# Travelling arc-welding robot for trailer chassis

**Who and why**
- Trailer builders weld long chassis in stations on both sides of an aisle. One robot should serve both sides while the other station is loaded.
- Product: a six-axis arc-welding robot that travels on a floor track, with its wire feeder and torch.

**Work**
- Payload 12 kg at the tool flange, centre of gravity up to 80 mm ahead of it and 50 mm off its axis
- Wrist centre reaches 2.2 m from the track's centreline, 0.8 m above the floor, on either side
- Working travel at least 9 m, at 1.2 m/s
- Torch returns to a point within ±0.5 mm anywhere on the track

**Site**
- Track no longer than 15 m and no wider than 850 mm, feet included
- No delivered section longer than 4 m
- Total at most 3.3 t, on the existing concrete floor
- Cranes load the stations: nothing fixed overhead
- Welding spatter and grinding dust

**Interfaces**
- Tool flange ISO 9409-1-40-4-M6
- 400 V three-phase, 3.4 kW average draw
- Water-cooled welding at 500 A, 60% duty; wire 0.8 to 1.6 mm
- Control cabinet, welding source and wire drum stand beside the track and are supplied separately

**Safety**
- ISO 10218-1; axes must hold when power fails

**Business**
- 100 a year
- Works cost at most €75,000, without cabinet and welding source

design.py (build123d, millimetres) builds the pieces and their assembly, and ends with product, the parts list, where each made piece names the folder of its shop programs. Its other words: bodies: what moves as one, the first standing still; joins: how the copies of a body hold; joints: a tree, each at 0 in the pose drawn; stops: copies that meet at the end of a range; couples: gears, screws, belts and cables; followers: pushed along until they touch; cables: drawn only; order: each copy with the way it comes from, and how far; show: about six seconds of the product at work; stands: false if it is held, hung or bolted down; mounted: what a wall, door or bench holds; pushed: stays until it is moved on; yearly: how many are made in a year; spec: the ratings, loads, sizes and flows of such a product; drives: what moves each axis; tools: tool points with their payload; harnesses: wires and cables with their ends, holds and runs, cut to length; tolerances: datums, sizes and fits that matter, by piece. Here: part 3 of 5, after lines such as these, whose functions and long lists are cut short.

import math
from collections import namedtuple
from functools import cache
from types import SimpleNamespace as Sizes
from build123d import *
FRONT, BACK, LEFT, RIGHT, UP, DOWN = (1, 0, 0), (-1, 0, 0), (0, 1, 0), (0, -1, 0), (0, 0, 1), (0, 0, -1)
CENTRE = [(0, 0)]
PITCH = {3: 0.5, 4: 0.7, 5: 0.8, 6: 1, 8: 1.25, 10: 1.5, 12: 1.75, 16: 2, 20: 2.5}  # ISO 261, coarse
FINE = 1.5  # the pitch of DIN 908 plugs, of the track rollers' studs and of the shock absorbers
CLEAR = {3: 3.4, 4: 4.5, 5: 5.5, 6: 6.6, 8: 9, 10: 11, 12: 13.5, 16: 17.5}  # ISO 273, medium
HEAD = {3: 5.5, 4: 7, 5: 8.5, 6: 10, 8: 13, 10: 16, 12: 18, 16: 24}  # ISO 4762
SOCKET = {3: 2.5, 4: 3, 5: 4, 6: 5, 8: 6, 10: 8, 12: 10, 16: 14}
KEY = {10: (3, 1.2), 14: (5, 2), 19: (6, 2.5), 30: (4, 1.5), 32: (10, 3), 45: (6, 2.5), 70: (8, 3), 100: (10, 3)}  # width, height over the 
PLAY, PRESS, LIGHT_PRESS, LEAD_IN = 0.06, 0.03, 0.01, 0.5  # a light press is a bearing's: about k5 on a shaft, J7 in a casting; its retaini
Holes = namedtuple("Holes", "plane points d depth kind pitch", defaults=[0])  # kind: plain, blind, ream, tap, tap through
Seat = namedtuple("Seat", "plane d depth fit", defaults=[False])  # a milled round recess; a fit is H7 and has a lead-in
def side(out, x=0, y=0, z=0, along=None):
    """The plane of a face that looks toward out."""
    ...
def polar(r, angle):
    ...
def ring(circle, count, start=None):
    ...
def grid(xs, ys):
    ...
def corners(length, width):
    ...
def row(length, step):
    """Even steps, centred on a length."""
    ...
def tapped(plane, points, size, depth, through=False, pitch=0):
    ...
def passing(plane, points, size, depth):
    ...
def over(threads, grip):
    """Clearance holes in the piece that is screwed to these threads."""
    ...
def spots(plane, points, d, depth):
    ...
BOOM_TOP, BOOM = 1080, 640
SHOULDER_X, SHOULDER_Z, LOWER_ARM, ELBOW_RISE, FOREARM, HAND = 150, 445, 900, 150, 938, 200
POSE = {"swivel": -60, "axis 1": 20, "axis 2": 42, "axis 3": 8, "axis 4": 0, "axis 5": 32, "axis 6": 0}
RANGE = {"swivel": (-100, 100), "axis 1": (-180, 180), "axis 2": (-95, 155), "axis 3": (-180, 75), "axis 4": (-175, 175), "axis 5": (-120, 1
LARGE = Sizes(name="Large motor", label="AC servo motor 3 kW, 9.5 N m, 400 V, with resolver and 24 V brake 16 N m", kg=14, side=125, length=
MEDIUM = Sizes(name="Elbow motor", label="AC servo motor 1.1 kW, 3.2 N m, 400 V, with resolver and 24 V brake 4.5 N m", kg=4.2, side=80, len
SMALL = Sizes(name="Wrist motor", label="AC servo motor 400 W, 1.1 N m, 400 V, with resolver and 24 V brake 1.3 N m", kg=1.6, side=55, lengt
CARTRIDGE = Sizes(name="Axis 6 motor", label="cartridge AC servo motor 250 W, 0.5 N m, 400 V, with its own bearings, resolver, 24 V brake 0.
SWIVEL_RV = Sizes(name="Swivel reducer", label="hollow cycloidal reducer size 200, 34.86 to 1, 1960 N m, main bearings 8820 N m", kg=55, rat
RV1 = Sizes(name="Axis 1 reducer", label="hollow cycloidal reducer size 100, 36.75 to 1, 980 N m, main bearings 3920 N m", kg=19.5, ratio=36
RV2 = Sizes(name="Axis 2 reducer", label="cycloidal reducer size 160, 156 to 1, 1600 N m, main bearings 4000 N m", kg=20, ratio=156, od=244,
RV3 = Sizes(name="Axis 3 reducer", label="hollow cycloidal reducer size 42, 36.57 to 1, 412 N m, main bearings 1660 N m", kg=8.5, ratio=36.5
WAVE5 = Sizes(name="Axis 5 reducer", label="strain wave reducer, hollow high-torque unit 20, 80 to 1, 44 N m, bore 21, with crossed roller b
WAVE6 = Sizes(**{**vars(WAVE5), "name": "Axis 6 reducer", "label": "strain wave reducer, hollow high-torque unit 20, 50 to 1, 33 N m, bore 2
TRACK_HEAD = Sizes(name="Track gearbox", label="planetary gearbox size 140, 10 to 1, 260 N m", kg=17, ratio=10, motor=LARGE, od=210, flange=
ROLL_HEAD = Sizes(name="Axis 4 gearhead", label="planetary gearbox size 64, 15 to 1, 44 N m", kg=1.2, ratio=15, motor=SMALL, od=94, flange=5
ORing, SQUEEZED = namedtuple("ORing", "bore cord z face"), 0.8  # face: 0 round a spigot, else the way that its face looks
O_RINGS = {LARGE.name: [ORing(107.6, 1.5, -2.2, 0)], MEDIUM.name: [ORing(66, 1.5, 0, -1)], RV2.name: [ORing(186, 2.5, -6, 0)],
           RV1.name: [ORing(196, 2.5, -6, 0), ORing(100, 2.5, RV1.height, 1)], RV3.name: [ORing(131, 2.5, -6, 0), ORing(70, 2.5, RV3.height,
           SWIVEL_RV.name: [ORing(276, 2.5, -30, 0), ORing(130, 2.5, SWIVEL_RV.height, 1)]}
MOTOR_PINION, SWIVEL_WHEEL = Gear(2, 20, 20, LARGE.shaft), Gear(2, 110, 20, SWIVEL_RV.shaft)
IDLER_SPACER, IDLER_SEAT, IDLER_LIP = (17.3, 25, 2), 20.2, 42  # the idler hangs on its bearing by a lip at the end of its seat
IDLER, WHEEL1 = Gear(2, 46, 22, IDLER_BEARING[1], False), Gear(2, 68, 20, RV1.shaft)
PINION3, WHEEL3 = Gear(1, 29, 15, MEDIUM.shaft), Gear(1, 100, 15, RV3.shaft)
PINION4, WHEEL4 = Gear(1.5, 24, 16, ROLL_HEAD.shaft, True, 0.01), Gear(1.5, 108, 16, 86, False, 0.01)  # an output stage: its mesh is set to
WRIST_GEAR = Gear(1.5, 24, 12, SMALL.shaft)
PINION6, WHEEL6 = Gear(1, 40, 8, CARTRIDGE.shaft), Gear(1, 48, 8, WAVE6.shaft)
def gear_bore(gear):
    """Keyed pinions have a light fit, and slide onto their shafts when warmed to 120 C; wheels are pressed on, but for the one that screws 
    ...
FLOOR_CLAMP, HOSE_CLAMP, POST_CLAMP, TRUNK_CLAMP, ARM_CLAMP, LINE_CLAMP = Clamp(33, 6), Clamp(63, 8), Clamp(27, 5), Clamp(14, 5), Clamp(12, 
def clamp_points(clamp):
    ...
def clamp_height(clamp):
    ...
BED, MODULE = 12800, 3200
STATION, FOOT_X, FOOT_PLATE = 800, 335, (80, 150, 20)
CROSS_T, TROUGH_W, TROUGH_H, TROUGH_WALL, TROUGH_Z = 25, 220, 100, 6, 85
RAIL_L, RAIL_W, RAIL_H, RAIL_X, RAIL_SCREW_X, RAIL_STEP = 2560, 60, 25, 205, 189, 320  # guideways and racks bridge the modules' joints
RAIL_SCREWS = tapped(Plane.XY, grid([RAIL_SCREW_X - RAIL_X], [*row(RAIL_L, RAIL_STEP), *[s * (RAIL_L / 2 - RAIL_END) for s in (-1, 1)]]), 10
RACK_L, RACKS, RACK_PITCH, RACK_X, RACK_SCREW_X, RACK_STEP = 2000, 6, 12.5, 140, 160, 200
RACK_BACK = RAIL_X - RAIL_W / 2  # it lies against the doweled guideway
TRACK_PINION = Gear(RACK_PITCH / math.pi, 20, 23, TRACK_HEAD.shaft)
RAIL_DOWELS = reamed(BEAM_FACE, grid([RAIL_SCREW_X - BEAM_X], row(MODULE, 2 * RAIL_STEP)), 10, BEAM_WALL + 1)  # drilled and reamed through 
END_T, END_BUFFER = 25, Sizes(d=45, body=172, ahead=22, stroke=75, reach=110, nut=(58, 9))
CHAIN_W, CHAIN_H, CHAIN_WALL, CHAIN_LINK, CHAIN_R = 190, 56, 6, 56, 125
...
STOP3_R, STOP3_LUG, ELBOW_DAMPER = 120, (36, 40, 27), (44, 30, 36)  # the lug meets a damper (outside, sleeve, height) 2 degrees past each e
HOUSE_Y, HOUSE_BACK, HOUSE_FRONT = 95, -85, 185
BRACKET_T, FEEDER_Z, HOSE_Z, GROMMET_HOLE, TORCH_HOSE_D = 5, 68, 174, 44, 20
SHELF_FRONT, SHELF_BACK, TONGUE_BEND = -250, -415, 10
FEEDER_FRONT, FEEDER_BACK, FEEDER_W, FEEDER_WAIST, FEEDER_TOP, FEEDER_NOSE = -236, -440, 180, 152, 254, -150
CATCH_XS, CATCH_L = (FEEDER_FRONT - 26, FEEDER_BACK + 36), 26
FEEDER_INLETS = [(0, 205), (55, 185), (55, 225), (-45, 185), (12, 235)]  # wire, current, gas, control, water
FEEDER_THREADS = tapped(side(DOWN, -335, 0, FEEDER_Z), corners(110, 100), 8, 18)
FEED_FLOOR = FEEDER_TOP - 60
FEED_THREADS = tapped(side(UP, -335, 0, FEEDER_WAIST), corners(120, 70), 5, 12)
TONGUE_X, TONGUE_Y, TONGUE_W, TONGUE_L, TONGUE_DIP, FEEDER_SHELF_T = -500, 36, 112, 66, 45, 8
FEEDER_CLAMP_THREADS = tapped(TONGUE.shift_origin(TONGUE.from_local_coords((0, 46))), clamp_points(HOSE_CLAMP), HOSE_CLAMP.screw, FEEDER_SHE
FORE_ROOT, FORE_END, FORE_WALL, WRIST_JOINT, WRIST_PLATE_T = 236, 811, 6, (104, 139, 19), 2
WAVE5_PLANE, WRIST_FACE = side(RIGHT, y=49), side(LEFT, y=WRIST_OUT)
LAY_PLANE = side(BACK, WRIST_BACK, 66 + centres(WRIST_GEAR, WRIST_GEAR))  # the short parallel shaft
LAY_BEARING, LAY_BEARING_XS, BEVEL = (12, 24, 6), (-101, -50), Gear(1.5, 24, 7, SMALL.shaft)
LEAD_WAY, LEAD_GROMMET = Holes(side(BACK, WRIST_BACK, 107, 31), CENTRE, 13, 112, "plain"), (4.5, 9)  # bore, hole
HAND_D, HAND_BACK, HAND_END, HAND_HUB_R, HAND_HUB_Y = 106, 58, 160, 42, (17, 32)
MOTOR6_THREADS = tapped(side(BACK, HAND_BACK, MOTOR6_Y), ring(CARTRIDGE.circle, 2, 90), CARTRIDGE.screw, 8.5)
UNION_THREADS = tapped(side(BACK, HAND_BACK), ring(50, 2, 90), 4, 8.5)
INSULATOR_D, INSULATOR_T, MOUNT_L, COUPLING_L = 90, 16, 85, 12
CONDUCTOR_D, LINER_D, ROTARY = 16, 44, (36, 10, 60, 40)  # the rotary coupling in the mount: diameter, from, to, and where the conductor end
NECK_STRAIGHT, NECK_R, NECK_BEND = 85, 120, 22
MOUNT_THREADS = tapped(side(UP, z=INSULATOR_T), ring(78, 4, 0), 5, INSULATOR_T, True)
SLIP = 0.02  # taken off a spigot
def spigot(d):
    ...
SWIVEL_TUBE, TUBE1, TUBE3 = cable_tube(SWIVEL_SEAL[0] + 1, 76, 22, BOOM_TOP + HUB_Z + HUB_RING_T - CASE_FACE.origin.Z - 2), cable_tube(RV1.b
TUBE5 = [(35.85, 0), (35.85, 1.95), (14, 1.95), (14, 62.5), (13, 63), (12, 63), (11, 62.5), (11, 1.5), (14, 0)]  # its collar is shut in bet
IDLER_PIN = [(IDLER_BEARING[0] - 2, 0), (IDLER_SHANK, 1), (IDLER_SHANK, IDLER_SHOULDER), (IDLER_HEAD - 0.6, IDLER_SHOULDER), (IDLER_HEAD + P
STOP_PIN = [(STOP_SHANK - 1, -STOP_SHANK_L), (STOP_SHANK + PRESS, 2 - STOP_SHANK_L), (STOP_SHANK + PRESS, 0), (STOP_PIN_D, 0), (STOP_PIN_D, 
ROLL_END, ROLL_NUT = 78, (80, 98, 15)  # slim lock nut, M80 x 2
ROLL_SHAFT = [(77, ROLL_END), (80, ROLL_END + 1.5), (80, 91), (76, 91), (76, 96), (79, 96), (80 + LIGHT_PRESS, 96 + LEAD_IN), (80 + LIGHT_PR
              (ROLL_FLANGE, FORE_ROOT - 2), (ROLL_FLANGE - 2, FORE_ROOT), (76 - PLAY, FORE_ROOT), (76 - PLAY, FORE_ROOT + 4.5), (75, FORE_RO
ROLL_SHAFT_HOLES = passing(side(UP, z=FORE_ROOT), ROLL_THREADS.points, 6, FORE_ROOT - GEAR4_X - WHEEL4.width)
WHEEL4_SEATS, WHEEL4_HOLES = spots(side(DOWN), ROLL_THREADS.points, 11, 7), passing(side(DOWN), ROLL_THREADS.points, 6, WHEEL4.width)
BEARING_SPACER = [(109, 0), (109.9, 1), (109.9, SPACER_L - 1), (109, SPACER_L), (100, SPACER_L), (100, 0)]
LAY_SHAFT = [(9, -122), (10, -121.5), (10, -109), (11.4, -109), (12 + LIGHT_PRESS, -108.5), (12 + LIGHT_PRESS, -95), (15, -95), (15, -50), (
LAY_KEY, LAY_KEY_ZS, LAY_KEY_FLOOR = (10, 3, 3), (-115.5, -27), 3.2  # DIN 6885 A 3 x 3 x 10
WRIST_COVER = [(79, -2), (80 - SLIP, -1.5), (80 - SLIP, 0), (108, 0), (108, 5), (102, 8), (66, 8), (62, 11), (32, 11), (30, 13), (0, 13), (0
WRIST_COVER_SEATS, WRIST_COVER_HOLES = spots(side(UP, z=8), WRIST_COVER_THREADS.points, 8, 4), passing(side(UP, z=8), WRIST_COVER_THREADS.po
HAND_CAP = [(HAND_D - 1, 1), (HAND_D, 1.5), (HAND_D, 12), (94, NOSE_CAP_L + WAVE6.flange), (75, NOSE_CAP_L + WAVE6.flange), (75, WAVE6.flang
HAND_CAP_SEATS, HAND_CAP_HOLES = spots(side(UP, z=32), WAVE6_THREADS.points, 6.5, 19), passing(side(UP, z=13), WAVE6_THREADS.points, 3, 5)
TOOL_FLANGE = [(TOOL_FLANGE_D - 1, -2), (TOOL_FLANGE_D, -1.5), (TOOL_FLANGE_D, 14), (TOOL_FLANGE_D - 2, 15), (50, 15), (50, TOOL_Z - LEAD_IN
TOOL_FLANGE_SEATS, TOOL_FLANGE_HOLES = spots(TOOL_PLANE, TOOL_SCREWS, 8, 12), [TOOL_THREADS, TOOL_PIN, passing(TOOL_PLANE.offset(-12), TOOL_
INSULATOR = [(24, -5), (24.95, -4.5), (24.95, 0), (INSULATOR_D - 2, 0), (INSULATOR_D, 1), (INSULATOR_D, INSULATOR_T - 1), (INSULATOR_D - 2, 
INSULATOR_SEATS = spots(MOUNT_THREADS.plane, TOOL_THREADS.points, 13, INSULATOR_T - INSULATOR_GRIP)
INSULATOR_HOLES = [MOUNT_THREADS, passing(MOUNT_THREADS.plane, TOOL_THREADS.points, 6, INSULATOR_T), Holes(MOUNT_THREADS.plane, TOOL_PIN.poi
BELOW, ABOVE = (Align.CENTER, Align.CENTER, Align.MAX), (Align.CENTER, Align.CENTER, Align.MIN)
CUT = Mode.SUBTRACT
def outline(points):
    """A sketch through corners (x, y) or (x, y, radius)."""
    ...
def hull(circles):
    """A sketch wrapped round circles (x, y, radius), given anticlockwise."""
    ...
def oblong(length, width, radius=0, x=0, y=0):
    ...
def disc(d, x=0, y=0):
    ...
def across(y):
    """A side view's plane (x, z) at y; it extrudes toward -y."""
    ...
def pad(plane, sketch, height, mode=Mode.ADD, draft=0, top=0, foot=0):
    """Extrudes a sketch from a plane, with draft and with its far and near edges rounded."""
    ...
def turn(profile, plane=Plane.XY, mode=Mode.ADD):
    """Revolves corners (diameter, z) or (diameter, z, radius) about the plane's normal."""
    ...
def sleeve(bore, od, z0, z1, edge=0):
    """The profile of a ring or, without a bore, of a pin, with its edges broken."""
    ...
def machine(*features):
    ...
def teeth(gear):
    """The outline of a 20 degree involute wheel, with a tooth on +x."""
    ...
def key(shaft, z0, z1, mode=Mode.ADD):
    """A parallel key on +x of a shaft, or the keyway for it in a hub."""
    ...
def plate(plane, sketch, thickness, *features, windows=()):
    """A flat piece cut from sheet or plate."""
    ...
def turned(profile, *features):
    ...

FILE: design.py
@cache
def make_feeder_shelf():
    t, (run, drop) = FEEDER_SHELF_T, polar(TONGUE_L, TONGUE_DIP)
    tip, under = Vector(TONGUE_X - run, FEEDER_Z - drop), Vector(polar(t, TONGUE_DIP - 90))
    knee = TONGUE_X + t * math.tan(math.radians(TONGUE_DIP / 2))
    with BuildPart() as shelf:
        pad(side(UP, z=FEEDER_Z - t), oblong(SHELF_FRONT - SHELF_BACK, 2 * HOUSE_Y, 0, (SHELF_FRONT + SHELF_BACK) / 2), t)
        pad(across(TONGUE_Y + TONGUE_W / 2), outline([(SHELF_BACK, FEEDER_Z), (TONGUE_X, FEEDER_Z, TONGUE_BEND + t), tuple(tip)[:2], tuple(tip + under)[:2], (knee, FEEDER_Z - t, TONGUE_BEND), (SHELF_BACK, FEEDER_Z - t)]), TONGUE_W)
        machine(over(FEEDER_THREADS, t), FEEDER_CLAMP_THREADS)
    return shelf.part


@cache
def make_measurement_board():
    return plate(Plane.XY, oblong(*SMB), BOARD_T, windows=[disc(3.2, *p) for p in SMB_HOLES])


@cache
def make_brake_release_board():
    return plate(Plane.XY, oblong(*BRAKE_BOARD), BOARD_T, windows=[disc(3.2, *p) for p in BRAKE_BOARD_HOLES])


# ============================================================ gears and turned pieces
def spur(gear, *features):
    with BuildPart() as wheel:
        extrude(teeth(gear), gear.width, dir=UP)
        bore = gear_bore(gear)
        turn([(0, 0), (bore + 1, 0), (bore, LEAD_IN), (bore, gear.width - LEAD_IN), (bore + 1, gear.width), (0, gear.width)], mode=CUT)
        if gear.keyed:
            key(gear.bore, 0, gear.width, CUT)
        if features:
            machine(*features)
    return wheel.part


@cache
def make_motor_pinion():
    return spur(MOTOR_PINION)


@cache
def make_swivel_wheel():
    return spur(SWIVEL_WHEEL)


@cache
def make_idler_gear():
    with BuildPart() as wheel:
        extrude(teeth(IDLER), IDLER.width, dir=UP)
        machine(Seat(side(DOWN), gear_bore(IDLER), IDLER_SEAT, True), Seat(side(DOWN), IDLER_LIP, IDLER.width))
    return wheel.part


@cache
def make_axis_1_wheel():
    return spur(WHEEL1)


@cache
def make_axis_3_pinion():
    return spur(PINION3)


@cache
def make_axis_3_wheel():
    return spur(WHEEL3)


@cache
def make_axis_4_pinion():
    return spur(PINION4)


@cache
def make_axis_4_wheel():
    return spur(WHEEL4, *WHEEL4_SEATS, WHEEL4_HOLES)


@cache
def make_wrist_gear():
    return spur(WRIST_GEAR)


@cache
def make_axis_6_pinion():
    return spur(PINION6)


@cache
def make_axis_6_wheel():
    return spur(WHEEL6)


@cache
def make_swivel_cable_tube():
    return turned(SWIVEL_TUBE)


@cache
def make_axis_1_cable_tube():
    return turned(TUBE1)


@cache
def make_axis_3_cable_tube():
    return turned(TUBE3)


@cache
def make_axis_5_cable_tube():
    return turned(TUBE5)


@cache
def make_idler_pin():
    return turned(IDLER_PIN)


@cache
def make_stop_pin():
    return turned(STOP_PIN)


@cache
def make_roll_shaft():
    return turned(ROLL_SHAFT, ROLL_SHAFT_HOLES)


@cache
def make_bearing_spacer():
    return turned(BEARING_SPACER)


@cache
def make_wrist_cover():
    return turned(WRIST_COVER, *WRIST_COVER_SEATS, WRIST_COVER_HOLES)


@cache
def make_hand_cap():
    return turned(HAND_CAP, *HAND_CAP_SEATS, HAND_CAP_HOLES)


@cache
def make_tool_flange():
    return turned(TOOL_FLANGE, *TOOL_FLANGE_SEATS, *TOOL_FLANGE_HOLES)


@cache
def make_insulating_flange():
    return turned(INSULATOR, *INSULATOR_SEATS, *INSULATOR_HOLES)


@cache
def make_lay_shaft():
    with BuildPart() as shaft:
        turn(LAY_SHAFT)
        for z in LAY_KEY_ZS:
            with BuildSketch(side(FRONT, LAY_KEY_FLOOR, z=z, along=UP)):
                SlotOverall(*LAY_KEY[:2])
            extrude(amount=LAY_KEY[2], mode=CUT)
    return shaft.part


@cache
def make_screw(size, length):
    """ISO 4762"""
    with BuildPart() as screw:
        Cylinder(HEAD[size] / 2, size, align=ABOVE)
        Cylinder(size / 2, length, align=BELOW)
        with BuildSketch(Plane.XY.offset(size)):
            RegularPolygon(SOCKET[size] / 2, 6, major_radius=False)
        extrude(amount=-0.55 * size, mode=CUT)
    return screw.part


@cache
def make_set_screw(size, length):
    """ISO 4026"""
    with BuildPart() as screw:
        turn(sleeve(0, size, -length, 0, 0.6))
        pad(Plane.XY, hexagon(size / 2), -size / 2, CUT)
    return screw.part


def hexagon(flats):
    with BuildSketch() as sketch:
        RegularPolygon(flats / 2, 6, major_radius=False)
    return sketch.sketch


@cache
def make_foot_nut():
    return plate(Plane.XY, hexagon(24), 14.8, windows=[disc(16)])


@cache
def make_levelling_foot():
    with BuildPart() as foot:
        pad(Plane.XY, oblong(*FOOT_PLATE[:2], 8), FOOT_PLATE[2])
        machine(Holes(side(UP, z=FOOT_PLATE[2]), ring(110, 2, 90), 18, FOOT_PLATE[2], "plain"))  # for the floor anchors
        pad(side(UP, z=FOOT_PLATE[2]), hexagon(36), 20)
        Cylinder(8, 116, align=ABOVE)
    return foot.part


@cache
def make_standoff():
    with BuildPart() as post:
        pad(Plane.XY, hexagon(5.5), STANDOFF)
        Cylinder(1.5, 3, align=BELOW)
        machine(Holes(side(UP, z=STANDOFF), CENTRE, 3, 5, "plain"))
    return post.part


@cache
def make_guideway():
    top, dowels = side(UP, z=RAIL_H), grid([RAIL_SCREW_X - RAIL_X], row(RAIL_L, 2 * RAIL_STEP))
    return plate(Plane.XY, oblong(RAIL_W, RAIL_L), RAIL_H, over(RAIL_SCREWS, RAIL_H), *spots(top, RAIL_SCREWS.points, 17.5, 11), Holes(top, dowels, RAIL_DOWELS.d, RAIL_H, "plain"))


@cache
def make_rack():
    m, lean = TRACK_PINION.module, math.tan(math.radians(20))
    flanks = [(x, y + s * (RACK_PITCH / 4 - 0.05 + x * lean)) for y in row(RACK_L, RACK_PITCH) for s, x in ((-1, 1.25 * m), (-1, -m), (1, -m), (1, 1.25 * m))]
    ends = [(1.25 * m, RACK_L / 2), (RACK_BACK - RACK_X, RACK_L / 2), (RACK_BACK - RACK_X, -RACK_L / 2), (1.25 * m, -RACK_L / 2)]
    top, points = side(UP, z=RAIL_H), grid([RACK_SCREW_X - RACK_X], row(RACK_L, RACK_STEP))
    return plate(Plane.XY, outline(flanks + ends), RAIL_H, passing(top, points, 8, RAIL_H), *spots(top, points, 14.5, 11))


@cache
def make_track_pinion():
    return spur(TRACK_PINION)


@cache
def make_track_roller(eccentric=False):
    r, shank = ROLLER, ROLLER.length - ROLLER.thread
    with BuildPart() as roller:
        turn([(0, -r.length), (r.stud, -r.length), (r.stud, -shank), (spigot(r.stud), -shank), (spigot(r.stud), 0), (32, 0), (32, 1), (r.d, 1, 1), (r.d, 1 + r.width, 1), (0, 1 + r.width)])
        if eccentric:
            pad(Plane.XY, disc(spigot(r.collar), -r.throw), -r.collar_length)
        for end in (side(UP, z=1 + r.width), side(DOWN, z=-r.length)):
            pad(end, hexagon(10), -7, CUT)
    return roller.part


@cache
def make_nut(size, flats, height):
    return plate(Plane.XY, hexagon(flats), height, windows=[disc(size)])


@cache
def make_end_buffer():
    b = END_BUFFER
    return turned([(0, b.ahead - b.body), (b.d, b.ahead - b.body), (b.d, b.ahead), (13, b.ahead), (13, b.ahead + b.stroke), (35, b.ahead + b.stroke), (35, b.reach, 2), (0, b.reach)])


def wiper_jaw(margin):
    """The guideway's outer edge with a margin round it."""
    return oblong(WIPER.jaw + margin, RAIL_H + 2 * margin, 0, (margin - WIPER.jaw) / 2)


WIPER_PORTS = {"back": side(FRONT, WIPER.back, 0, WIPER.thick / 2), **{name: side(out, 11, out[1] * WIPER.height / 2, WIPER.thick / 2) for name, out in (("left", LEFT), ("right", RIGHT))}}


@cache
def make_wiper_case():
    """Its three oil ports, two of them plugged, lead to the felt"""
    w, (deep, thick) = WIPER, WIPER.felt
    with BuildPart() as case:
        pad(Plane.XY, oblong(w.jaw + w.back, w.height, 4, (w.back - w.jaw) / 2) - wiper_jaw(0.3), w.thick)  # its rim scrapes off spatter
        pad(side(UP, z=(w.thick - thick) / 2), wiper_jaw(deep), thick, CUT)
        machine(passing(side(UP, z=w.thick), WIPER_THREADS[0].points, 5, w.thick))
    return case.part


@cache
def make_wiper_felt():
    deep, thick = WIPER.felt
    return plate(side(UP, z=(WIPER.thick - thick) / 2), wiper_jaw(deep) - wiper_jaw(-WIPER.squeeze), thick)


FELT_Z = FELT_THREAD.plane.origin.Z - RAIL_MID - FELT_PINION.width / 2  # down its axle


@cache
def make_felt_axle():
    end = FELT_Z + FELT_PINION.width + 0.1
    return turned([(0, -13), (10, -13), (10, 0), (20, 0), (20, FELT_Z - 0.1), (12, FELT_Z - 0.1), (12, end), (20, end), (20, end + 3), (0, end + 3)])


@cache
def make_felt_pinion():
    return spur(FELT_PINION)


@cache
def make_proximity_switch():
    """Its sensing face is z = 0."""
    return turned([(0, 0), (SWITCH.d, 0), (SWITCH.d, SWITCH.length - 6), (12, SWITCH.length - 6), (12, SWITCH.length), (0, SWITCH.length)])


@cache
def make_shoulder_screw():
    """ISO 7379"""
    with BuildPart() as screw:
        turn([(0, -16), (SLIDER_THREADS.d, -16), (SLIDER_THREADS.d, 0), (SHOULDER_D, 0), (SHOULDER_D, SLIDER_T + 0.25), (18, SLIDER_T + 0.25), (18, SLIDER_T + 9), (0, SLIDER_T + 9)])
        pad(side(UP, z=SLIDER_T + 9), hexagon(6), -5, CUT)
    return screw.part


@cache
def make_o_ring(bore, cord):
    with BuildPart() as rubber:
        Torus((bore + cord) / 2, cord / 2)
    return rubber.part


def grooves(name):
    for bore, cord, z, face in O_RINGS.get(name, []):
        turn(sleeve(bore - 0.4 * cord, bore + 2.4 * cord, z, z - face * SQUEEZED * cord) if face else sleeve(bore, bore + 2 * cord, z - 0.7 * cord, z + 0.7 * cord), mode=CUT)


def grooved(name, part):
    with BuildPart() as unit:
        add(part)
        grooves(name)
    return unit.part


@cache
def make_buffer(d, height, stud):
    return turned([(0, -2 * stud), (stud, -2 * stud), (stud, 0), (d, 0), (d - 4, height, 4), (0, height)])


@cache
def make_damper():
    top = side(UP, z=DAMPER[2])
    return plate(Plane.XY, oblong(*DAMPER[:2], 6), DAMPER[2], passing(top, DAMPER_THREADS.points, 5, DAMPER[2]), *spots(top, DAMPER_THREADS.points, 10, 13))


@cache
def make_elbow_damper():
    return turned(sleeve(ELBOW_DAMPER[1], ELBOW_DAMPER[0], 4, ELBOW_DAMPER[2], 1))


@cache
def make_damper_sleeve():
    _, d, height = ELBOW_DAMPER
    return turned([(d, 0), (d, height), (20, height), (20, 22), (CLEAR[12], 22), (CLEAR[12], 0)])


@cache
def make_oil_plug():
    """DIN 908"""
    with BuildPart() as plug:
        turn([(0, -12), (12, -12), (12, 0), (17, 0), (17, 3), (0, 3)])
        pad(side(UP, z=3), hexagon(6), -7, CUT)
    return plug.part


@cache
def make_bung(wall):
    barb = -wall - 0.2
    return turned([(0, 0), (19.2, 0), (19.2, barb - 4), (20.6, barb - 4), (23, barb), (21.8, barb), (21.8, 0), (30, 0), (28, 3), (12, 3), (10, 1.2), (0, 1.2)])


@cache
def make_grommet(bore, d=GROMMET_HOLE, wall=3):
    return turned([(bore, -wall - 4), (d - 2, -wall - 4), (d + 1.5, -wall - 1), (d + 1.5, -wall), (d, -wall), (d, 0), (d + 10, 0), (bore + 8, 12), (bore, 12)])


@cache
def make_lead_grommet():
    (bore, d), t = LEAD_GROMMET, WRIST_PLATE_T
    return turned([(bore, -t - 2), (d - 1, -t - 2), (d + 1.5, -t - 0.5), (d + 1.5, -t), (d, -t), (d, 0), (d + 4, 0), (d + 2, 2), (bore, 2)])


@cache
def make_lubricator():
    with BuildPart() as oiler:
        turn([(0, -18), (12, -18), (12, 0), (34, 0), (34, 40), (70, 46), (70, 76), (OILER_D, 78), (OILER_D, OILER_H - 14), (OILER_D + 3, OILER_H - 14), (OILER_D + 3, OILER_H, 4), (0, OILER_H)])
        pad(side(UP, z=OIL_OUTLET_Z + 8), oblong(OILER_D, 48, 4, 0, -20), 18)  # distributor
        for at in OIL_OUTLETS:
            pad(side(UP, *at, OIL_OUTLET_Z), hexagon(11), 8)
    return oiler.part


@cache
def make_rating_plate():
    return plate(Plane.XY, oblong(*RATING_PLATE[:2], 2), RATING_PLATE[2])


@cache
def make_torch_cleaner():
    width, height, depth = CLEANER
    with BuildPart() as station:
        pad(Plane.XY, oblong(width, height, 4), depth - 20)
        pad(Plane.XY, oblong(width, 84, 4, 0, 42 - height / 2), depth, top=3)  # air motor and valves
        pad(Plane.XY, oblong(60, 44, 4, 8, height / 2 - 22), depth + 30)  # nozzle clamp
        pad(side(LEFT, 8, height / 2, depth + 5), disc(30), -44, CUT)
        turn([(0, -50), (34, -50), (34, 20), (14, 26), (14, 70), (0, 70)], side(LEFT, 8, 0, depth + 5))  # reamer
        machine(CLEANER_THREADS)
    return station.part


@cache
def make_clamp(clamp):
    high = clamp_height(clamp)
    with BuildPart() as block:
        pad(across(1.8 * clamp.screw), oblong(clamp.bore + 5.4 * clamp.screw, high, 2, 0, high / 2), 3.6 * clamp.screw)
        pad(across(20), disc(clamp.bore, 0, high / 2), 40, CUT)
        machine(passing(side(UP, z=high), clamp_points(clamp), clamp.screw, high))
    return block.part


def whip_frames():
    """The ends of the whip's arcs: z runs along the hose, x toward the rod."""
    frames = [Pos(0, 0, HOSE_CLAMP_THREADS[1].plane.origin.Z + 16) * Rot(0, 0, WHIP_WAY)]
    for radius, angle in WHIP:
        frames.append(frames[-1] * Pos(radius, 0) * Rot(0, angle, 0) * Pos(-radius, 0))
    return frames


@cache
def make_whip_foot():
    with BuildPart() as foot:
        add(HOSE_CLAMP_THREADS[1].plane * make_clamp(HOSE_CLAMP))
        pad(Plane(whip_frames()[0]), disc(WHIP_SPRING[1], WHIP_INSET), -6)
        add(whip_length(disc(WHIP_SPRING[1], WHIP_INSET) - disc(WHIP_SPRING[0], WHIP_INSET), 0, 1))
    return foot.part


def whip_length(section, first, last):
    with BuildPart() as length:
        for frame, (radius, angle) in zip(whip_frames()[first:last], WHIP[first:last]):
            revolve(frame * section, Axis.Y.located(frame * Pos(radius, 0)), angle)
    return length.part


@cache
def make_whip_rod():
    with BuildPart() as rod:
        add(whip_length(disc(WHIP_D, WHIP_INSET), 1, WHIP_RINGS[-1]))
        pad(Plane(whip_frames()[1]), disc(WHIP_SPRING[1], WHIP_INSET), 30, draft=15)  # ferrule
        revolve(whip_frames()[1] * disc(WHIP_SPRING[0], WHIP_INSET), Axis.Y.located(whip_frames()[1] * Pos(WHIP[0][0], 0)).reverse(), 4)
        pad(Plane(whip_frames()[WHIP_RINGS[-1]]), disc(WHIP_D, WHIP_INSET), 14, top=2)
    return rod.part


@cache
def make_whip_clamp():
    """It grips the rod; hose and conduit slide and turn in its two eyes."""
    with BuildPart() as saddle:
        pad(side(UP, z=-11), hull([(0, 0, WHIP_EYE / 2 + 7), (*CONDUIT_AT, 21), (WHIP_INSET, 0, 14)]) - [disc(WHIP_EYE), disc(POST_CLAMP.bore + 3, *CONDUIT_AT)], 22)
        turn([(0, -11), (WHIP_D + 2, -11), (WHIP_D, -2.5), (WHIP_D, 2.5), (WHIP_D + 2, 11), (0, 11)], side(UP, WHIP_INSET), CUT)
    return saddle.part


@cache
def make_whip_tip_clamp():
    """Its small eye is an open clip: it carries the conduit's weight, and lets go before a pull can tear the conduit from the feeder"""
    with BuildPart() as saddle:
        add(make_whip_clamp())
        with Locations(CONDUIT_AT):
            Box(POST_CLAMP.bore, CLIP_MOUTH, POST_CLAMP.bore, align=(Align.MIN, Align.CENTER, Align.CENTER), mode=CUT)
    return saddle.part


@cache
def make_ring(bore, od, width):
    return turned(sleeve(bore, od, 0, width, 0.3))


@cache
def make_diamond_pin(d, length, shank):
    """Its head is 0.5% under size and bears on two lands only, so that it takes an error of 1% of d in the holes' distance."""
    with BuildPart() as pin:
        turn(sleeve(0, d + PRESS, 0, length, 0.3))
        pad(side(UP, z=shank), disc(2 * d) - (disc(0.995 * d) & outline([(0.7 * d, 0), (0, 0.4 * d), (-0.7 * d, 0), (0, -0.4 * d)])), length, CUT)
    return pin.part


@cache
def make_seal(bore, od, width):
    """DIN 3760 A"""
    return turned([(bore + 2, width), (od, width), (od, 0), (od - 3, 0), (od - 3, width - 2), (bore + 4, width - 2), (bore + 4, 1), (bore, 1), (bore, 2)])


def race(bore, od, width, gap):
    mid, ball = (bore + od) / 2, (od - bore) / 6
    return [(mid - ball + 2 * gap, 0), (mid - ball + 2 * gap, width / 4 - gap), (mid + ball + 2 * gap, width / 4 - gap), (mid + ball + 2 * gap, 0.75 * width + gap), (mid - ball + 2 * gap, 0.75 * width + gap), (mid - ball + 2 * gap, width)]


@cache
def make_inner_ring(bore, od, width):
    return turned([(bore, 0), *race(bore, od, width, 0), (bore, width)])


@cache
def make_outer_ring(bore, od, width):
    return turned([(od, 0), *race(bore, od, width, PLAY / 2), (od, width)])


@cache
def make_lock_nut():
    bore, od, width = ROLL_NUT
    return turned([(bore, 0), (od, 0), (od, width - 3), (bore + 9, width), (bore, width)], Holes(side(DOWN), ring((bore + od) / 2, 4), 5, 6, "plain"))


@cache
def make_parallel_key():
    with BuildPart() as feather:
        with BuildSketch():
            SlotOverall(*LAY_KEY[:2])
        extrude(amount=LAY_KEY[2])
    return feather.part


def motor_rings(m):
    """(bore, outside, from, to) of the stator, the brake and the resolver inside a motor."""
    room = 0.8 * m.side
    return {"stator": (0.46 * m.side, room, m.flange + 4, 0.62 * m.length), "brake": (m.shaft + 1, room, 0.66 * m.length, 0.8 * m.length), "resolver": (m.shaft + 1, room, 0.84 * m.length, 0.92 * m.length)}

@cache
def make_motor_housing(name):
    m = UNITS[name]
    notch = m.circle / math.sqrt(8) - HEAD[m.screw] / 2 - 1.5
    with BuildPart() as housing:
        pad(Plane.XY, oblong(m.side, m.side, m.side / 10), m.length, top=m.side / 25)
        with BuildSketch(Plane.XY.offset(m.flange)), GridLocations(2 * notch + 30, 2 * notch + 30, 2, 2):
            RectangleRounded(30, 30, 3)
        extrude(amount=0.8 * m.length - m.flange, mode=CUT)
        with BuildSketch(*[Plane.XY.offset(f * m.length) for f in (0.64, 0.86)]):  # seams
            Rectangle(m.side + 2, m.side + 2)
            RectangleRounded(m.side - 2, m.side - 2, m.side / 10, mode=CUT)
        extrude(amount=1.5, mode=CUT)
        Cylinder(spigot(m.pilot) / 2, m.spigot, align=BELOW)
        turn([(0, -m.spigot), (m.shaft + PLAY, -m.spigot), (m.shaft + PLAY, m.flange), (0.8 * m.side, m.flange), (0.8 * m.side, 0.93 * m.length), (m.shaft + PLAY, 0.93 * m.length), (m.shaft + PLAY, 0.97 * m.length), (0, 0.97 * m.length)], mode=CUT)
        machine(passing(side(UP, z=m.flange), ring(m.circle, 4), m.screw, m.flange), *spots(side(UP, z=m.length), ring(m.circle, 4), HEAD[m.screw] + 1, m.length / 4))
        grooves(name)
        for socket in motor_sockets(m):
            if m is SMALL:
                pad(socket, disc(21), 3, CUT)
            else:
                turn(sleeve(0, *((26, -13) if m is LARGE else (16, -5)), 0), socket)
    return housing.part


def motor_sockets(m):
    """The power socket and the resolver's."""
    if m is SMALL:
        return [side(UP, 0, y, m.length - 2) for y in (12, -12)]  # sunk in the end cap
    return [side(BACK, -m.side / 2 - (12 if m is LARGE else 4), s * m.side / 6, 0.92 * m.length) for s in (-1, 1)]


CARTRIDGE_LEADS = side((*polar(1, -40), 0), *polar(CARTRIDGE.side / 2 - 3, -40), 22, along=UP)  # they come out of a flat, in which they lie as the motor goes in


@cache
def make_cartridge_housing():
    m, (seat, collar) = CARTRIDGE, CARTRIDGE.collar
    with BuildPart() as housing:
        turn(sleeve(0, spigot(m.side), 0, m.length, 1))
        pad(side(UP, z=seat), hull([(0, -m.circle / 2, 6), (0.5, 0, m.side / 2), (0, m.circle / 2, 6), (-0.5, 0, m.side / 2)]), collar)
        pad(CARTRIDGE_LEADS, oblong(50, 30), 4, CUT)
        turn([(0, 0), (m.shaft + PLAY, 0), (m.shaft + PLAY, m.flange), (0.8 * m.side, m.flange), (0.8 * m.side, 0.93 * m.length), (m.shaft + PLAY, 0.93 * m.length), (m.shaft + PLAY, 0.97 * m.length), (0, 0.97 * m.length)], mode=CUT)
        machine(passing(side(UP, z=seat + collar), MOTOR6_THREADS.points, m.screw, collar))
    return housing.part


@cache
def make_motor_ring(name, which):
    return turned(sleeve(*motor_rings(UNITS[name])[which]))


@cache
def make_motor_rotor(name):
    m = UNITS[name]
    with BuildPart() as rotor:
        turn([(0, -m.reach), (m.shaft - 1, -m.reach), (m.shaft, LEAD_IN - m.reach), (m.shaft, m.flange + PLAY), (0.44 * m.side, m.flange + PLAY), (0.44 * m.side, 0.62 * m.length), (m.shaft, 0.62 * m.length), (m.shaft, 0.97 * m.length - PLAY), (0, 0.97 * m.length - PLAY)])
        key(m.shaft, 1 - m.reach, m.key - m.reach)
    return rotor.part


def output_threads(r):
    return tapped(side(UP, z=r.height), ring(r.out_circle, r.out_count), r.out_screw, 2 * r.out_screw)


@cache
def make_reducer_case(name):
    r = UNITS[name]
    nose, race_d, neck = r.height - r.flange / 3, r.out + 4 + PLAY, r.shaft + 10 + PLAY
    case = turned([(neck, -r.spigot), (r.pilot - 1, -r.spigot), (spigot(r.pilot), LEAD_IN - r.spigot), (spigot(r.pilot), 0), (r.od, 0), (r.od, r.flange), (r.nose, r.flange), (r.nose, nose), (r.out + PLAY, nose),
                   (r.out + PLAY, nose - 4), (race_d, nose - 4), (race_d, 4 - r.spigot), (neck, 4 - r.spigot)], passing(side(UP, z=r.flange), ring(r.circle, r.count), r.screw, r.flange))
    return grooved(name, case)


@cache
def make_reducer_output(name):
    r = UNITS[name]
    low, race_top, room = 4 + PLAY - r.spigot, r.height - r.flange / 3 - 4 - PLAY, r.shaft + 18
    lip = [(r.mouth, r.height - 6), (room, r.height - 6)] if r.mouth < room else []
    output = turned([(room, low), (r.out + 4, low), (r.out + 4, race_top), (spigot(r.out), race_top), (spigot(r.out), r.height - LEAD_IN), (r.out - 1, r.height), (r.mouth, r.height), *lip], output_threads(r))
    return grooved(name, output)


@cache
def make_reducer_input(name):
    r = UNITS[name]
    bore, low, top = r.bore or LARGE.shaft + SLIP, 4 + PLAY - r.spigot, r.height - 6 - PLAY
    with BuildPart() as shaft:
        turn([(bore, -r.end), (r.shaft, -r.end), (r.shaft, -r.gear), (r.shaft + 10, -r.gear), (r.shaft + 10, low), (r.shaft + 16, low), (r.shaft + 16, top), (bore, top)])
        if not r.bore:
            key(LARGE.shaft, -r.end, top, CUT)
        elif r.shaft in KEY:
            key(r.shaft, max(-r.gear - 14, 1 - r.end), -r.gear - 1)
    return shaft.part


def gearhead_threads(g):
    return tapped(side(UP, z=g.length), ring(g.motor.circle, 4), g.motor.screw, 2.5 * g.motor.screw)


@cache
def make_gearhead_case(name):
    g = UNITS[name]
    with BuildPart() as case:
        turn([(g.shaft + 6 + PLAY, -g.nose), (spigot(g.pilot), -g.nose), (spigot(g.pilot), 0), (g.od, 0), (g.od, g.flange), (g.body, g.flange), (g.body, g.length), (g.motor.pilot, g.length), (g.motor.pilot, g.length - 5),
              (g.motor.shaft + 12 + PLAY, g.length - 5), (g.motor.shaft + 12 + PLAY, g.length - 12), (0.6 * g.body, g.length - 12), (0.6 * g.body, g.flange), (g.shaft + 6 + PLAY, g.flange)])
        pad(Plane.XY, disc(g.od + 2) - oblong(g.body + 4, g.body + 4), g.flange, CUT)  # square flange
        machine(passing(side(UP, z=g.flange), ring(g.circle, 4), g.screw, g.flange), gearhead_threads(g))
    return case.part


@cache
def make_gearhead_output(name):
    g = UNITS[name]
    with BuildPart() as shaft:
        turn([(0, -g.reach), (g.shaft, -g.reach), (g.shaft, g.key - g.reach), (g.shaft + 6, g.key - g.reach), (g.shaft + 6, g.flange + PLAY), (0.58 * g.body, g.flange + PLAY), (0.58 * g.body, 0.4 * g.length), (0, 0.4 * g.length)])
        key(g.shaft, 1 - g.reach, g.key - g.reach - 1)
    return shaft.part


@cache
def make_gearhead_input(name):
    g = UNITS[name]
    bore, floor = g.motor.shaft + SLIP, g.length - g.motor.reach - 1
    with BuildPart() as sun:
        turn([(0, 0.4 * g.length + PLAY), (0.4 * g.body, 0.4 * g.length + PLAY), (0.4 * g.body, g.length - 12 - PLAY), (g.motor.shaft + 12, g.length - 12 - PLAY), (g.motor.shaft + 12, g.length - 5), (bore, g.length - 5), (bore, floor), (0, floor)])
        key(g.motor.shaft, floor, g.length, CUT)
    return sun.part


def bevel_teeth():
    """A mitre gear's teeth: the apex of their cone is the origin, and they lie on +z."""
    radius = BEVEL.module * BEVEL.teeth / 2
    depth, toe = BEVEL.module * math.sqrt(2), 1 - BEVEL.width / (radius * math.sqrt(2))
    pitch = 360 / BEVEL.teeth
    tooth = [(-1.2, -0.34), (0, -0.22), (0.7, -0.09), (0.7, 0.09), (0, 0.22), (-1.2, 0.34)]  # height in modules, place in pitches
    points = [polar(radius + h * depth, (k + s) * pitch) for k in range(BEVEL.teeth) for h, s in tooth]
    loft([Plane.XY.offset(f * radius) * outline([(f * x, f * y) for x, y in points]) for f in (toe, 1)], ruled=True)


@cache
def make_bevel_pinion():
    with BuildPart() as gear:
        bevel_teeth()
        turn(sleeve(0, 19, 18, 35))
        turn(sleeve(0, BEVEL.bore - PRESS, 0, 35), mode=CUT)
        key(BEVEL.bore, 0, 35, CUT)
    return gear.part


@cache
def make_bevel_wheel():
    seat = LAY_PLANE.origin.Y - WAVE5_PLANE.origin.Y - WAVE5.end
    with BuildPart() as gear:
        bevel_teeth()
        turn([(0, 18), (28, 18), (28, seat), (WAVE5.bore + PRESS, seat), (WAVE5.bore + PRESS, seat + 16), (0, seat + 16)])
        turn(sleeve(0, 15, 0, seat + 16), mode=CUT)
    return gear.part


@cache
def make_feeder_case():
    middle, length = (FEEDER_FRONT + FEEDER_BACK) / 2, FEEDER_FRONT - FEEDER_BACK
    with BuildPart() as case:
        pad(side(UP, middle, 0, FEEDER_WAIST), oblong(length, FEEDER_W, 10), FEEDER_TOP - FEEDER_WAIST, foot=4)
        pad(side(UP, middle, 0, FEEDER_TOP), oblong(length - 12, FEEDER_W - 12, 6), FEED_FLOOR - FEEDER_TOP, CUT)
        machine(over(FEED_THREADS, FEED_FLOOR - FEEDER_WAIST))
        turn([(0, -20), (44, -20), (44, 22), (34, 34), (0, 34)], side(FRONT, FEEDER_FRONT, 0, HOSE_Z))  # torch connector
        for x, y in grid(CATCH_XS, (-FEEDER_W / 2, FEEDER_W / 2)):
            pad(side(UP, x, y, FEEDER_TOP - CATCH_L), oblong(24, 2), 4, CUT)
        panel = side(LEFT, middle - 12, FEEDER_W / 2, FEEDER_WAIST + 38)
        pad(panel, oblong(44, 36, 3, -34), 2)  # display
        for at in corners(150, 52):
            pad(panel, disc(9, *at), 2.5, top=1.5)  # screw heads
        pad(side(LEFT, FEEDER_FRONT - 14, FEEDER_W / 2, FEEDER_TOP - 40), disc(7), 3, top=2)  # ready lamp
        for y, z in FEEDER_INLETS:
            pad(side(BACK, FEEDER_BACK, y, z), disc(26), 14)
    return case.part


@cache
def make_feeder_lid():
    with BuildPart() as lid:
        pad(across(FEEDER_W / 2), outline([(FEEDER_BACK, FEEDER_TOP), (FEEDER_FRONT + 1, FEEDER_TOP), (FEEDER_FRONT + 20, FEEDER_TOP - 14), (FEEDER_NOSE, FEEDER_TOP - 14), (FEEDER_NOSE - 8, FEEDER_TOP + 22, 6), (FEEDER_BACK, FEEDER_TOP + 22, 12)]), FEEDER_W)
        for x, s in grid(CATCH_XS, (-1, 1)):
            hook = [(-1, 10), (2.5, 10), (2.5, -CATCH_L), (0.5, -CATCH_L), (-0.7, 3.9 - CATCH_L), (0.1, 3.9 - CATCH_L), (0.1, 0), (-1, 0)]
            pad(side(FRONT, x - 11, s * FEEDER_W / 2, FEEDER_TOP), outline([(s * y, z) for y, z in hook]), 22)
    return lid.part


@cache
def make_feeder_motor():
    with BuildPart() as drive:
        pad(across(75), oblong(176, FEEDER_WAIST - FEEDER_Z, 20, -335, (FEEDER_WAIST + FEEDER_Z) / 2), 150, top=8, foot=8)
        pad(across(75), disc(54, -312, 122), -13, top=3)
        machine(FEEDER_THREADS, FEED_THREADS)
    return drive.part


@cache
def make_feed_rolls():
    with BuildPart() as rolls:
        pad(Plane.XY, oblong(140, 140, 8), 4)
        pad(Plane.XY, oblong(40, 24, 4, -40, 56), 44)  # gas valve
        machine(passing(side(UP, z=4), FEED_THREADS.points, 5, 4))
        for x, y in corners(60, 41.2):
            turn([(0, 4), (40, 4), (40, 14), (38, 15), (40, 16), (40, 26), (12, 26), (12, 30), (0, 30)], side(UP, x, y))
    return rolls.part


@cache
def make_conductor_sleeve():
    """The insulated end of the torch hose; it stands still in the hand, and reaches through axis 6 into the mount."""
    with BuildPart() as jacket:
        pad(Plane.XY, hull([(0, -25, 7), (1, 0, 14), (0, 25, 7), (-1, 0, 14)]), 5)
        turn([(0, COUPLING_L), (28, COUPLING_L), (28, 0), (TORCH_HOSE_D, 0), (TORCH_HOSE_D, HAND_BACK - HAND - INSULATOR_T - 9), (0, HAND_BACK - HAND - INSULATOR_T - 9)])
        machine(passing(side(UP, z=5), UNION_THREADS.points, 4, 5), Holes(side(UP, z=COUPLING_L), CENTRE, CONDUCTOR_D, HAND, "plain"))
    return jacket.part


@cache
def make_torch_conductor():
    """Wire and gas go through its middle; coolant out, coolant back and the collision switch's cores through the three bores round it."""
    top, length = side(UP, z=COUPLING_L), COUPLING_L + HAND - HAND_BACK + INSULATOR_T + ROTARY[3] - 0.5
    return plate(top.offset(-length), disc(CONDUCTOR_D), length, windows=[disc(5), *[disc(3, *p) for p in ring(10.5, 3)]])


@cache
def make_torch_coupling():
    d, start, end, floor = ROTARY
    return turned([(CONDUCTOR_D + PLAY, start), (d, start), (d, end), (8, end), (8, floor), (CONDUCTOR_D + PLAY, floor)])


@cache
def make_mount_liner():
    d, start, end, _ = ROTARY
    return turned([(TORCH_HOSE_D + 1, 0), (LINER_D, 0), (LINER_D, end + 4), (30, end + 4), (30, MOUNT_L + 4), (24, MOUNT_L + 4), (24, end), (d, end), (d, start), (TORCH_HOSE_D + 1, start)])


@cache
def make_collision_mount():
    return turned([(LINER_D, 0), (INSULATOR_D, 0), (INSULATOR_D, 8), (66, 8), (66, 26), (84, 30), (84, 44), (76, 46), (76, 52), (70, 56), (74, 61), (64, 66), (68, 71), (44, MOUNT_L), (30, MOUNT_L), (30, ROTARY[2] + 4), (LINER_D, ROTARY[2] + 4)],
                  passing(side(UP, z=MOUNT_L), MOUNT_THREADS.points, 5, MOUNT_L), *spots(side(UP, z=MOUNT_L), MOUNT_THREADS.points, 10, MOUNT_L - 8))


def neck_end():
    rise, lean = polar(NECK_R, NECK_BEND)[::-1]
    way = (polar(1, NECK_BEND)[1], 0, polar(1, NECK_BEND)[0])
    return side(way, NECK_R - lean, 0, NECK_STRAIGHT + rise, along=LEFT).offset(30)


@cache
def make_torch_neck():
    end = neck_end()
    with BuildPart() as neck:
        with BuildLine():
            Line((0, 0, -25), (0, 0, NECK_STRAIGHT))
            TangentArc((0, 0, NECK_STRAIGHT), end.offset(-30).origin, tangent=UP)
            Line(end.offset(-30).origin, end.origin)
        with BuildSketch(Plane.XY.offset(-25)):
            Circle(12)
            Circle(4, mode=CUT)
        sweep()
    return neck.part


@cache
def make_gas_nozzle():
    return turned([(24, -18), (28, -18), (28, 34), (19, 58), (16, 58), (24, 34)])


@cache
def make_contact_tip():
    return turned([(1.4, -10), (8, -10), (8, 0), (10, 0), (10, 46), (6, 56), (1.4, 56)])


@cache
def make_power_socket():
    with BuildPart() as socket:
        pad(Plane.XY, oblong(113, 43, 4), 4)
        pad(side(UP, z=-12), oblong(84, 34, 3), 40)
        machine(passing(side(UP, z=4), SOCKET_THREADS.points, 4, 4))
    return socket.part


@cache
def make_power_plug():
    with BuildPart() as hood:
        pad(side(UP, z=12), oblong(93.5, 43, 6), 66, top=5)
        pad(side(UP, z=12), oblong(84, 34, 3), 16, CUT)
        turn(sleeve(0, 36, 70, 96, 2))
    return hood.part


@cache
def make_signal_socket():
    with BuildPart() as socket:
        pad(Plane.XY, oblong(33, 33, 3), 3)
        turn(sleeve(0, 20, -12, 22))
        machine(passing(side(UP, z=3), SIGNAL_THREADS.points, 3, 3))
    return socket.part


@cache
def make_signal_plug():
    return turned([(20, 10), (28, 10), (28, 50), (20, 74), (0, 74), (0, 22), (20, 22)])


def chain_path():
    """The chain's middle line (y, z): off the carriage, down onto its own lower run, round the bend and back to its fixed end."""
    top, low = DECK_Z + CHAIN_H / 2, TROUGH_Z + TROUGH_WALL + CHAIN_H / 2
    glide = low + CHAIN_H + 0.5
    with BuildLine() as path:
        Line((CHAIN_END, top), (DECK_FRONT, top))
        Spline((DECK_FRONT, top), (-750, 235), (-1400, glide), tangents=[(-1, 0), (-1, 0)])
        Line((-1400, glide), (CHAIN_BEND + 750, glide))
        Spline((CHAIN_BEND + 750, glide), (CHAIN_BEND, low + 2 * CHAIN_R), tangents=[(-1, 0), (-1, 0)])
        ThreePointArc((CHAIN_BEND, low + 2 * CHAIN_R), (CHAIN_BEND - CHAIN_R, low + CHAIN_R), (CHAIN_BEND, low))
        Line((CHAIN_BEND, low), (CHAIN_FIXED, low))
    return path.wire()


@cache
def energy_chain():
    path = chain_path()
    links = round(path.length / CHAIN_LINK)
    joints = [(path @ (k / links), path % (k / links)) for k in range(links + 1)]

    def edge(half, notch):
        steps = ((-4, 0), (0, notch), (4, 0)) if notch else ((0, 0),)
        return [tuple(p + t * along + Vector(-t.Y, t.X) * (half - math.copysign(deep, half)))[:2] for p, t in joints for along, deep in steps]

    with BuildPart() as chain:
        pad(side(FRONT, -CHAIN_W / 2), outline(edge(CHAIN_H / 2, 0) + edge(-CHAIN_H / 2, 3)[-2:0:-1]), CHAIN_W)
        pad(side(FRONT, 12 - CHAIN_W / 2), outline(edge(CHAIN_H / 2 - CHAIN_WALL, 0) + edge(CHAIN_WALL - CHAIN_H / 2, 0)[::-1]), CHAIN_W - 24, CUT)
    return chain.part


def chain_run(keep, threads):
    with BuildPart() as run:
        add(energy_chain())
        split(bisect_by=Plane.XY.offset(TROUGH_Z + TROUGH_WALL + CHAIN_H + (0.3 if keep == Keep.TOP else 0.2)), keep=keep)
        pad(threads.plane, oblong(CHAIN_W, CHAIN_TAB + 2, 0, 0, -1), CHAIN_WALL)  # end bracket
        pad(threads.plane, oblong(CHAIN_W - 4, 10, 0, 0, -CHAIN_TAB / 2 - 5), CHAIN_H - 2)  # the comb that its leads come out of
        machine(over(threads, CHAIN_WALL))
    return run.part


@cache
def make_chain_upper_run():
    return chain_run(Keep.TOP, CHAIN_THREADS[0])


@cache
def make_chain_lower_run():
    floor = side(UP, 0, CHAIN_FIXED + CHAIN_TAB / 2, TROUGH_Z + TROUGH_WALL)
    with BuildPart() as run:
        add(chain_run(Keep.BOTTOM, TROUGH_THREADS[0]._replace(plane=floor)))
        for x in (6 - CHAIN_W / 2, CHAIN_W / 2 - 6):  # glide bars carry the upper run beyond the fixed end; this is their first length
            slot = oblong(GLIDE_TONGUE[0] + 0.4, 2 * GLIDE_TONGUE[1], 0, x, GLIDE_L)
            pad(floor, oblong(12, GLIDE_L, 0, x, GLIDE_L / 2) - slot, CHAIN_H)
    return run.part


@cache
def make_glide_bars():
    """The second length, on a strap that uses the next trough's spare threads; the strap's middle is the origin."""
    start = GLIDE_L + GLIDE_GAP - MODULE
    with BuildPart() as bars:
        pad(Plane.XY, oblong(CHAIN_W, CHAIN_TAB), CHAIN_WALL)
        for x in (6 - CHAIN_W / 2, CHAIN_W / 2 - 6):
            pad(Plane.XY, oblong(12, GLIDE_L, 0, x, start + GLIDE_L / 2), CHAIN_H)
            pad(Plane.XY, oblong(GLIDE_TONGUE[0], 2 * GLIDE_TONGUE[1], 0, x, start), CHAIN_H)
        machine(over(TROUGH_THREADS[0]._replace(plane=Plane.XY), CHAIN_WALL))
    return bars.part


UNITS = {u.name: u for u in (LARGE, MEDIUM, SMALL, CARTRIDGE, SWIVEL_RV, RV1, RV2, RV3, WAVE5, WAVE6, TRACK_HEAD, ROLL_HEAD)}


# ============================================================ where each piece stands, and the order in which it goes in
WORLD = Location()
BOOM_AT = Pos(0, 0, BOOM_TOP) * Rot(0, 0, POSE["swivel"] - 90)
BASE_AT = BOOM_AT * Pos(BOOM, 0, -SKIM)
FRAME_AT = BASE_AT * Rot(0, 0, POSE["axis 1"])
ARM_AT = FRAME_AT * Pos(SHOULDER_X, 0, SHOULDER_Z) * Rot(0, POSE["axis 2"], 0)
ELBOW_AT = ARM_AT * Pos(0, 0, LOWER_ARM) * Rot(0, POSE["axis 3"], 0)
FOREARM_AT = ELBOW_AT * Pos(0, 0, ELBOW_RISE) * Rot(POSE["axis 4"], 0, 0)
WRIST_AT = FOREARM_AT * Pos(FOREARM, 0, 0)
HAND_AT = WRIST_AT * Rot(0, POSE["axis 5"], 0)
FLANGE_AT = HAND_AT * Rot(POSE["axis 6"], 0, 0)

STEEL, IRON, ALLOY, BAR_ALLOY, GEAR_STEEL, SHAFT_STEEL = "mild steel S235", "ductile iron", "aluminium A356", "aluminium 6061-T6", "case-hardening steel 16MnCr5", "steel C45"
PIN_STEEL = "alloy steel 42CrMo4"
ORANGE, DARK, BLUE, BRIGHT, BLACKENED, ZINC = "#e0562c paint", "#33393e paint", "#22398a paint", "bright steel", "blackened steel", "zinc steel"
PIECES, AT, BODIES, JOINS, JOINTS, COUPLES, DRIVES = {}, {}, {}, [], [], [], []


def made(material, finish, **more):
    return {"material": material, "finish": finish, **more}


def bought(label, material, finish, grams=None, **more):
    return {"bought": label, "material": material, "finish": finish, **({"grams": round(grams)} if grams else {}), **more}


def stud(size, start, end, male=True, pitch=None):
    return {"male": male, "d": size, "pitch": pitch or PITCH[size], "from": [0, 0, start], "to": [0, 0, end]}


def nuts(holes):
    return [{"male": False, "d": holes.d, "pitch": holes.pitch, "from": list(holes.plane.from_local_coords((*p, 0))), "to": list(holes.plane.from_local_coords((*p, -holes.depth)))} for p in holes.points]


def on(frame, plane, lift=0):
    return frame * plane.offset(lift).location


def each(frame, holes, lift=0):
    return [on(frame, holes.plane, lift) * Pos(*p) for p in holes.points]


def point(frame, x=0, y=0, z=0):
    return list((frame * Pos(x, y, z)).position)


def way(frame, toward=UP):
    return list(((frame * Pos(*toward)).position - frame.position).normalized())


def place(name, body, places, entry):
    """Enters copies of a piece on a body, and gives their names."""
    PIECES[name] = entry if "bought" in entry else {"folder": name.lower().replace(" ", "_"), **entry}
    places = places if isinstance(places, list) else [places]
    first = len(AT.setdefault(name, []))
    AT[name] += places
    copies = [f"{name}-{k + 1}" for k in range(first, len(AT[name]))]
    BODIES.setdefault(body, []).extend(copies)
    return copies


def where(copy):
    name, _, number = copy.rpartition("-")
    return AT[name][int(number) - 1]


def put(copies, toward=UP, travel=60):
    """A step of assembly; toward is in the first copy's own frame."""
    return {"put": copies, "from": way(where(copies[0]), toward), "travel": travel}


def screws(body, frame, threads, grip, length, sunk=0):
    """A step that drives cap screws through grip into these threads; frame may be several frames."""
    # All but those of the ABS cover get thread lock, which is not listed
    places = [p for f in (frame if isinstance(frame, list) else [frame]) for p in each(f, threads, grip)]
    return put(place(f"Screw M{threads.d}x{length}", body, places, {"bought": f"ISO4762 M{threads.d}x{length}", "finish": BLACKENED}), UP, length + sunk + 2)


def group(name, first, steps, frame, toward, travel):
    """Steps that build a sub-assembly aside and then bring it in."""
    return [{"group": name, "steps": [{"put": first}, *steps]}, {"put": [f"@{name}"], "from": way(frame, toward), "travel": travel}]


def join(how, copies, others):
    JOINS.extend([a, b, how] for a in copies for b in others)


def hinge(name, fixed, moves, frame, axis=UP):
    travel = {"range": [end - POSE[name] for end in RANGE[name]]} if name in RANGE else {}
    JOINTS.append({"name": name, "type": "hinge", "on": fixed, "moves": moves, "at": point(frame), "axis": way(frame, axis), **travel})


def geared(body, fixed, frame, drive, ratio, between, **more):
    """A shaft that turns with another joint; ratio is for axes that point the same way."""
    hinge(body, fixed, body, frame)
    same = Vector(next(j for j in JOINTS if j["name"] == drive)["axis"]).dot(Vector(way(frame))) > -0.5
    COUPLES.append({"follows": body, "drive": drive, "ratio": ratio if same else -ratio, "between": between, **more})


def facing(frame, other, gap_of=None):
    """The frame turned about its axis until a tooth, or a gap of that gear, points at the other."""
    target = (frame.inverse() * other).position
    return frame * Rot(0, 0, math.degrees(math.atan2(target.Y, target.X)) + (180 / gap_of.teeth if gap_of else 0))


def keyed(frame, other):
    """The frame turned until its key lines up with the other's."""
    return facing(frame, other * Pos(10, 0, 0))


def gear(name, body, frame):
    return place(name, body, frame, made(GEAR_STEEL, BRIGHT))


def motor(m, body, rotor_body, frame, keyed_to):
    """Housing, stator, brake, resolver and, last, the rotor."""
    copies = place(f"{m.name} housing", body, frame, bought(m.label, "aluminium", ORANGE, 220 * m.kg))
    for which, share, finish in (("stator", 400, "copper"), ("brake", 130, BLACKENED), ("resolver", 30, ZINC)):
        copies += place(f"{m.name} {which}", body, frame, bought(m.label, "steel", finish, share * m.kg))
    return copies + place(f"{m.name} rotor", rotor_body, keyed(frame, keyed_to), bought(m.label, "steel", BRIGHT, 220 * m.kg))


def reducer(r, joint, body, output_body, frame, keyed_to=None, sense=-1):
    """Case, output and input."""
    shaft = f"{joint} input"
    copies = place(f"{r.name} case", body, frame, bought(r.label, "alloy steel", ORANGE if r in (RV1, RV2, RV3) else "grey steel", 420 * r.kg))
    copies += place(f"{r.name} output", output_body, frame, bought(r.label, "alloy steel", "grey steel", 535 * r.kg, threads=nuts(output_threads(r))))
    copies += place(f"{r.name} input", shaft, keyed(frame, keyed_to or frame), bought(r.label, "alloy steel", BRIGHT, 45 * r.kg))
    geared(shaft, body, frame, joint, sense * r.ratio, [copies[2], copies[1]], unit=True)
    return copies


def case_screws(r, body, frame, threads, length):
    return screws(body, frame, threads, r.flange, length)


def gearhead(g, body, output_body, rotor_body, frame, keyed_to):
    copies = place(f"{g.name} case", body, frame, bought(g.label, "steel", BLACKENED, 760 * g.kg, threads=nuts(gearhead_threads(g))))
    copies += place(f"{g.name} output", output_body, keyed(frame, keyed_to), bought(g.label, "alloy steel", BRIGHT, 160 * g.kg))
    return copies + place(f"{g.name} input", rotor_body, frame, bought(g.label, "alloy steel", BRIGHT, 80 * g.kg))


def bearing(name, label, sizes, outer_body, inner_body, frame):
    entry = bought("{} {} x {} x {}".format(label, *sizes), "bearing steel", BRIGHT)
    return place(f"{name} outer ring", outer_body, frame, entry) + place(f"{name} inner ring", inner_body, frame, entry)


def seal(name, sizes, body, frame, housing, toward=UP, travel=30):
    """Its open side, at the frame's origin, faces the oil or grease."""
    copies = place(name, body, frame, bought("rotary shaft seal {} x {} x {}, type A, nbr".format(*sizes), "rubber NBR", "black rubber"))
    join("press", copies, housing)
    return put(copies, toward, travel)


def o_rings(unit, bodies, frame):
    """The steps that put a unit's O-rings into its grooves."""
    return [put(place(f"O-ring {bore:g}x{cord:g}", body, frame * Pos(0, 0, z - face * SQUEEZED * cord / 2), {"bought": f"ORING {bore:g}x{cord:g}"}), UP if face > 0 else DOWN, 130)
            for (bore, cord, z, face), body in zip(O_RINGS[unit.name], bodies)]


def earth_screw(body, frame, threads):
    washer = place("Earth lock washer", body, each(frame, threads, LUG_T), bought("serrated lock washer DIN 6798 A 5.3", "spring steel", ZINC))
    return [put(washer, UP, 10), put(place("Earth screw", body, each(frame, threads, LUG_T + LOCK_WASHER[2]), {"bought": "ISO4762 M5x8", "finish": ZINC}), UP, 10)]


def clamp(name, sizes, body, frame, threads, length):
    block = place(name, body, on(frame, threads.plane), bought(f"split cable clamp, bore {sizes.bore}", "PA6", "black plastic"))
    return [put(block, UP, 20), screws(body, frame, threads, clamp_height(sizes), length)]


def oil_plugs(body, frame, threads):
    return put(place("Oil plug", body, each(frame, threads), bought("screw plug DIN 908 M12 x 1.5 with sealing ring", "steel", ZINC, threads=[stud(12, 0, -12, pitch=FINE)])), UP, 16)


def buffers(name, sizes, body, frame, threads):
    entry = bought("polyurethane stop buffer {} x {}, 90 Shore A, stud M{}".format(*sizes), "TPU", "black rubber", threads=[stud(sizes[2], 0, -2 * sizes[2])])
    return put(place(name, body, each(frame, threads), entry), UP, 24)


def dowels(body, frame, holes, length, host, sunk=None):
    """A step that drives dowels into these holes of the host."""
    copies = place(f"Dowel {holes.d}x{length}", body, each(frame, holes, -(sunk or holes.depth - 1)), {"bought": f"ISO2338 {holes.d}x{length}"})
    join("press", copies, host)
    return put(copies, UP, length + 5)


def locating_pins(body, frame, holes, length, host):
    """Steps for a round pin and a diamond pin, so that any mating piece goes on."""
    entry = bought(f"diamond locating pin {holes.d} x {length}, hardened and ground", "alloy steel", BRIGHT)
    diamond = place(f"Diamond pin {holes.d}x{length}", body, each(frame, holes, 1 - holes.depth)[1], entry)
    join("press", diamond, host)
    return [dowels(body, frame, holes._replace(points=holes.points[:1]), length, host), put(diamond, UP, length + 5)]


def stop_sleeves(name, sizes, body, places, pins):
    copies = place(name, body, places, bought("polyurethane buffer sleeve {} x {} x {}, 90 Shore A".format(*sizes), "TPU", "black plastic"))
    JOINS.extend([copy, pin, "press"] for copy, pin in zip(copies, pins))
    return put(copies, UP, sizes[2] + 15)


def gasket(name, body, frame, travel=20):
    return put(place(name, body, frame, made("foam", "black rubber")), UP, travel)


def proximity_switch(thread, face):
    """Steps that screw a switch in from its nut's side, until its face lies this deep."""
    switch = bought("inductive proximity switch M18, 8 mm, 24 V, with M12 socket", "brass", "nickel", 70, threads=[stud(SWITCH.d, 0, SWITCH.length - 6, pitch=1)])
    nut = bought("lock nut M18 x 1", "brass", "nickel", threads=[stud(SWITCH.d, 0, SWITCH.nut[1], False, 1)])
    return [put(place("Proximity switch", "carriage", each(WORLD, thread, -face), switch), UP, face + 5), put(place("Switch nut", "carriage", each(WORLD, thread), nut), UP, SWITCH.length - face + 5)]


def drive(joint, by, rated, peak, speed):
    DRIVES.append({"joint": joint, "by": [by[1], by[-1]], "rated": rated, "peak": peak, "speed": speed, "brake": True})
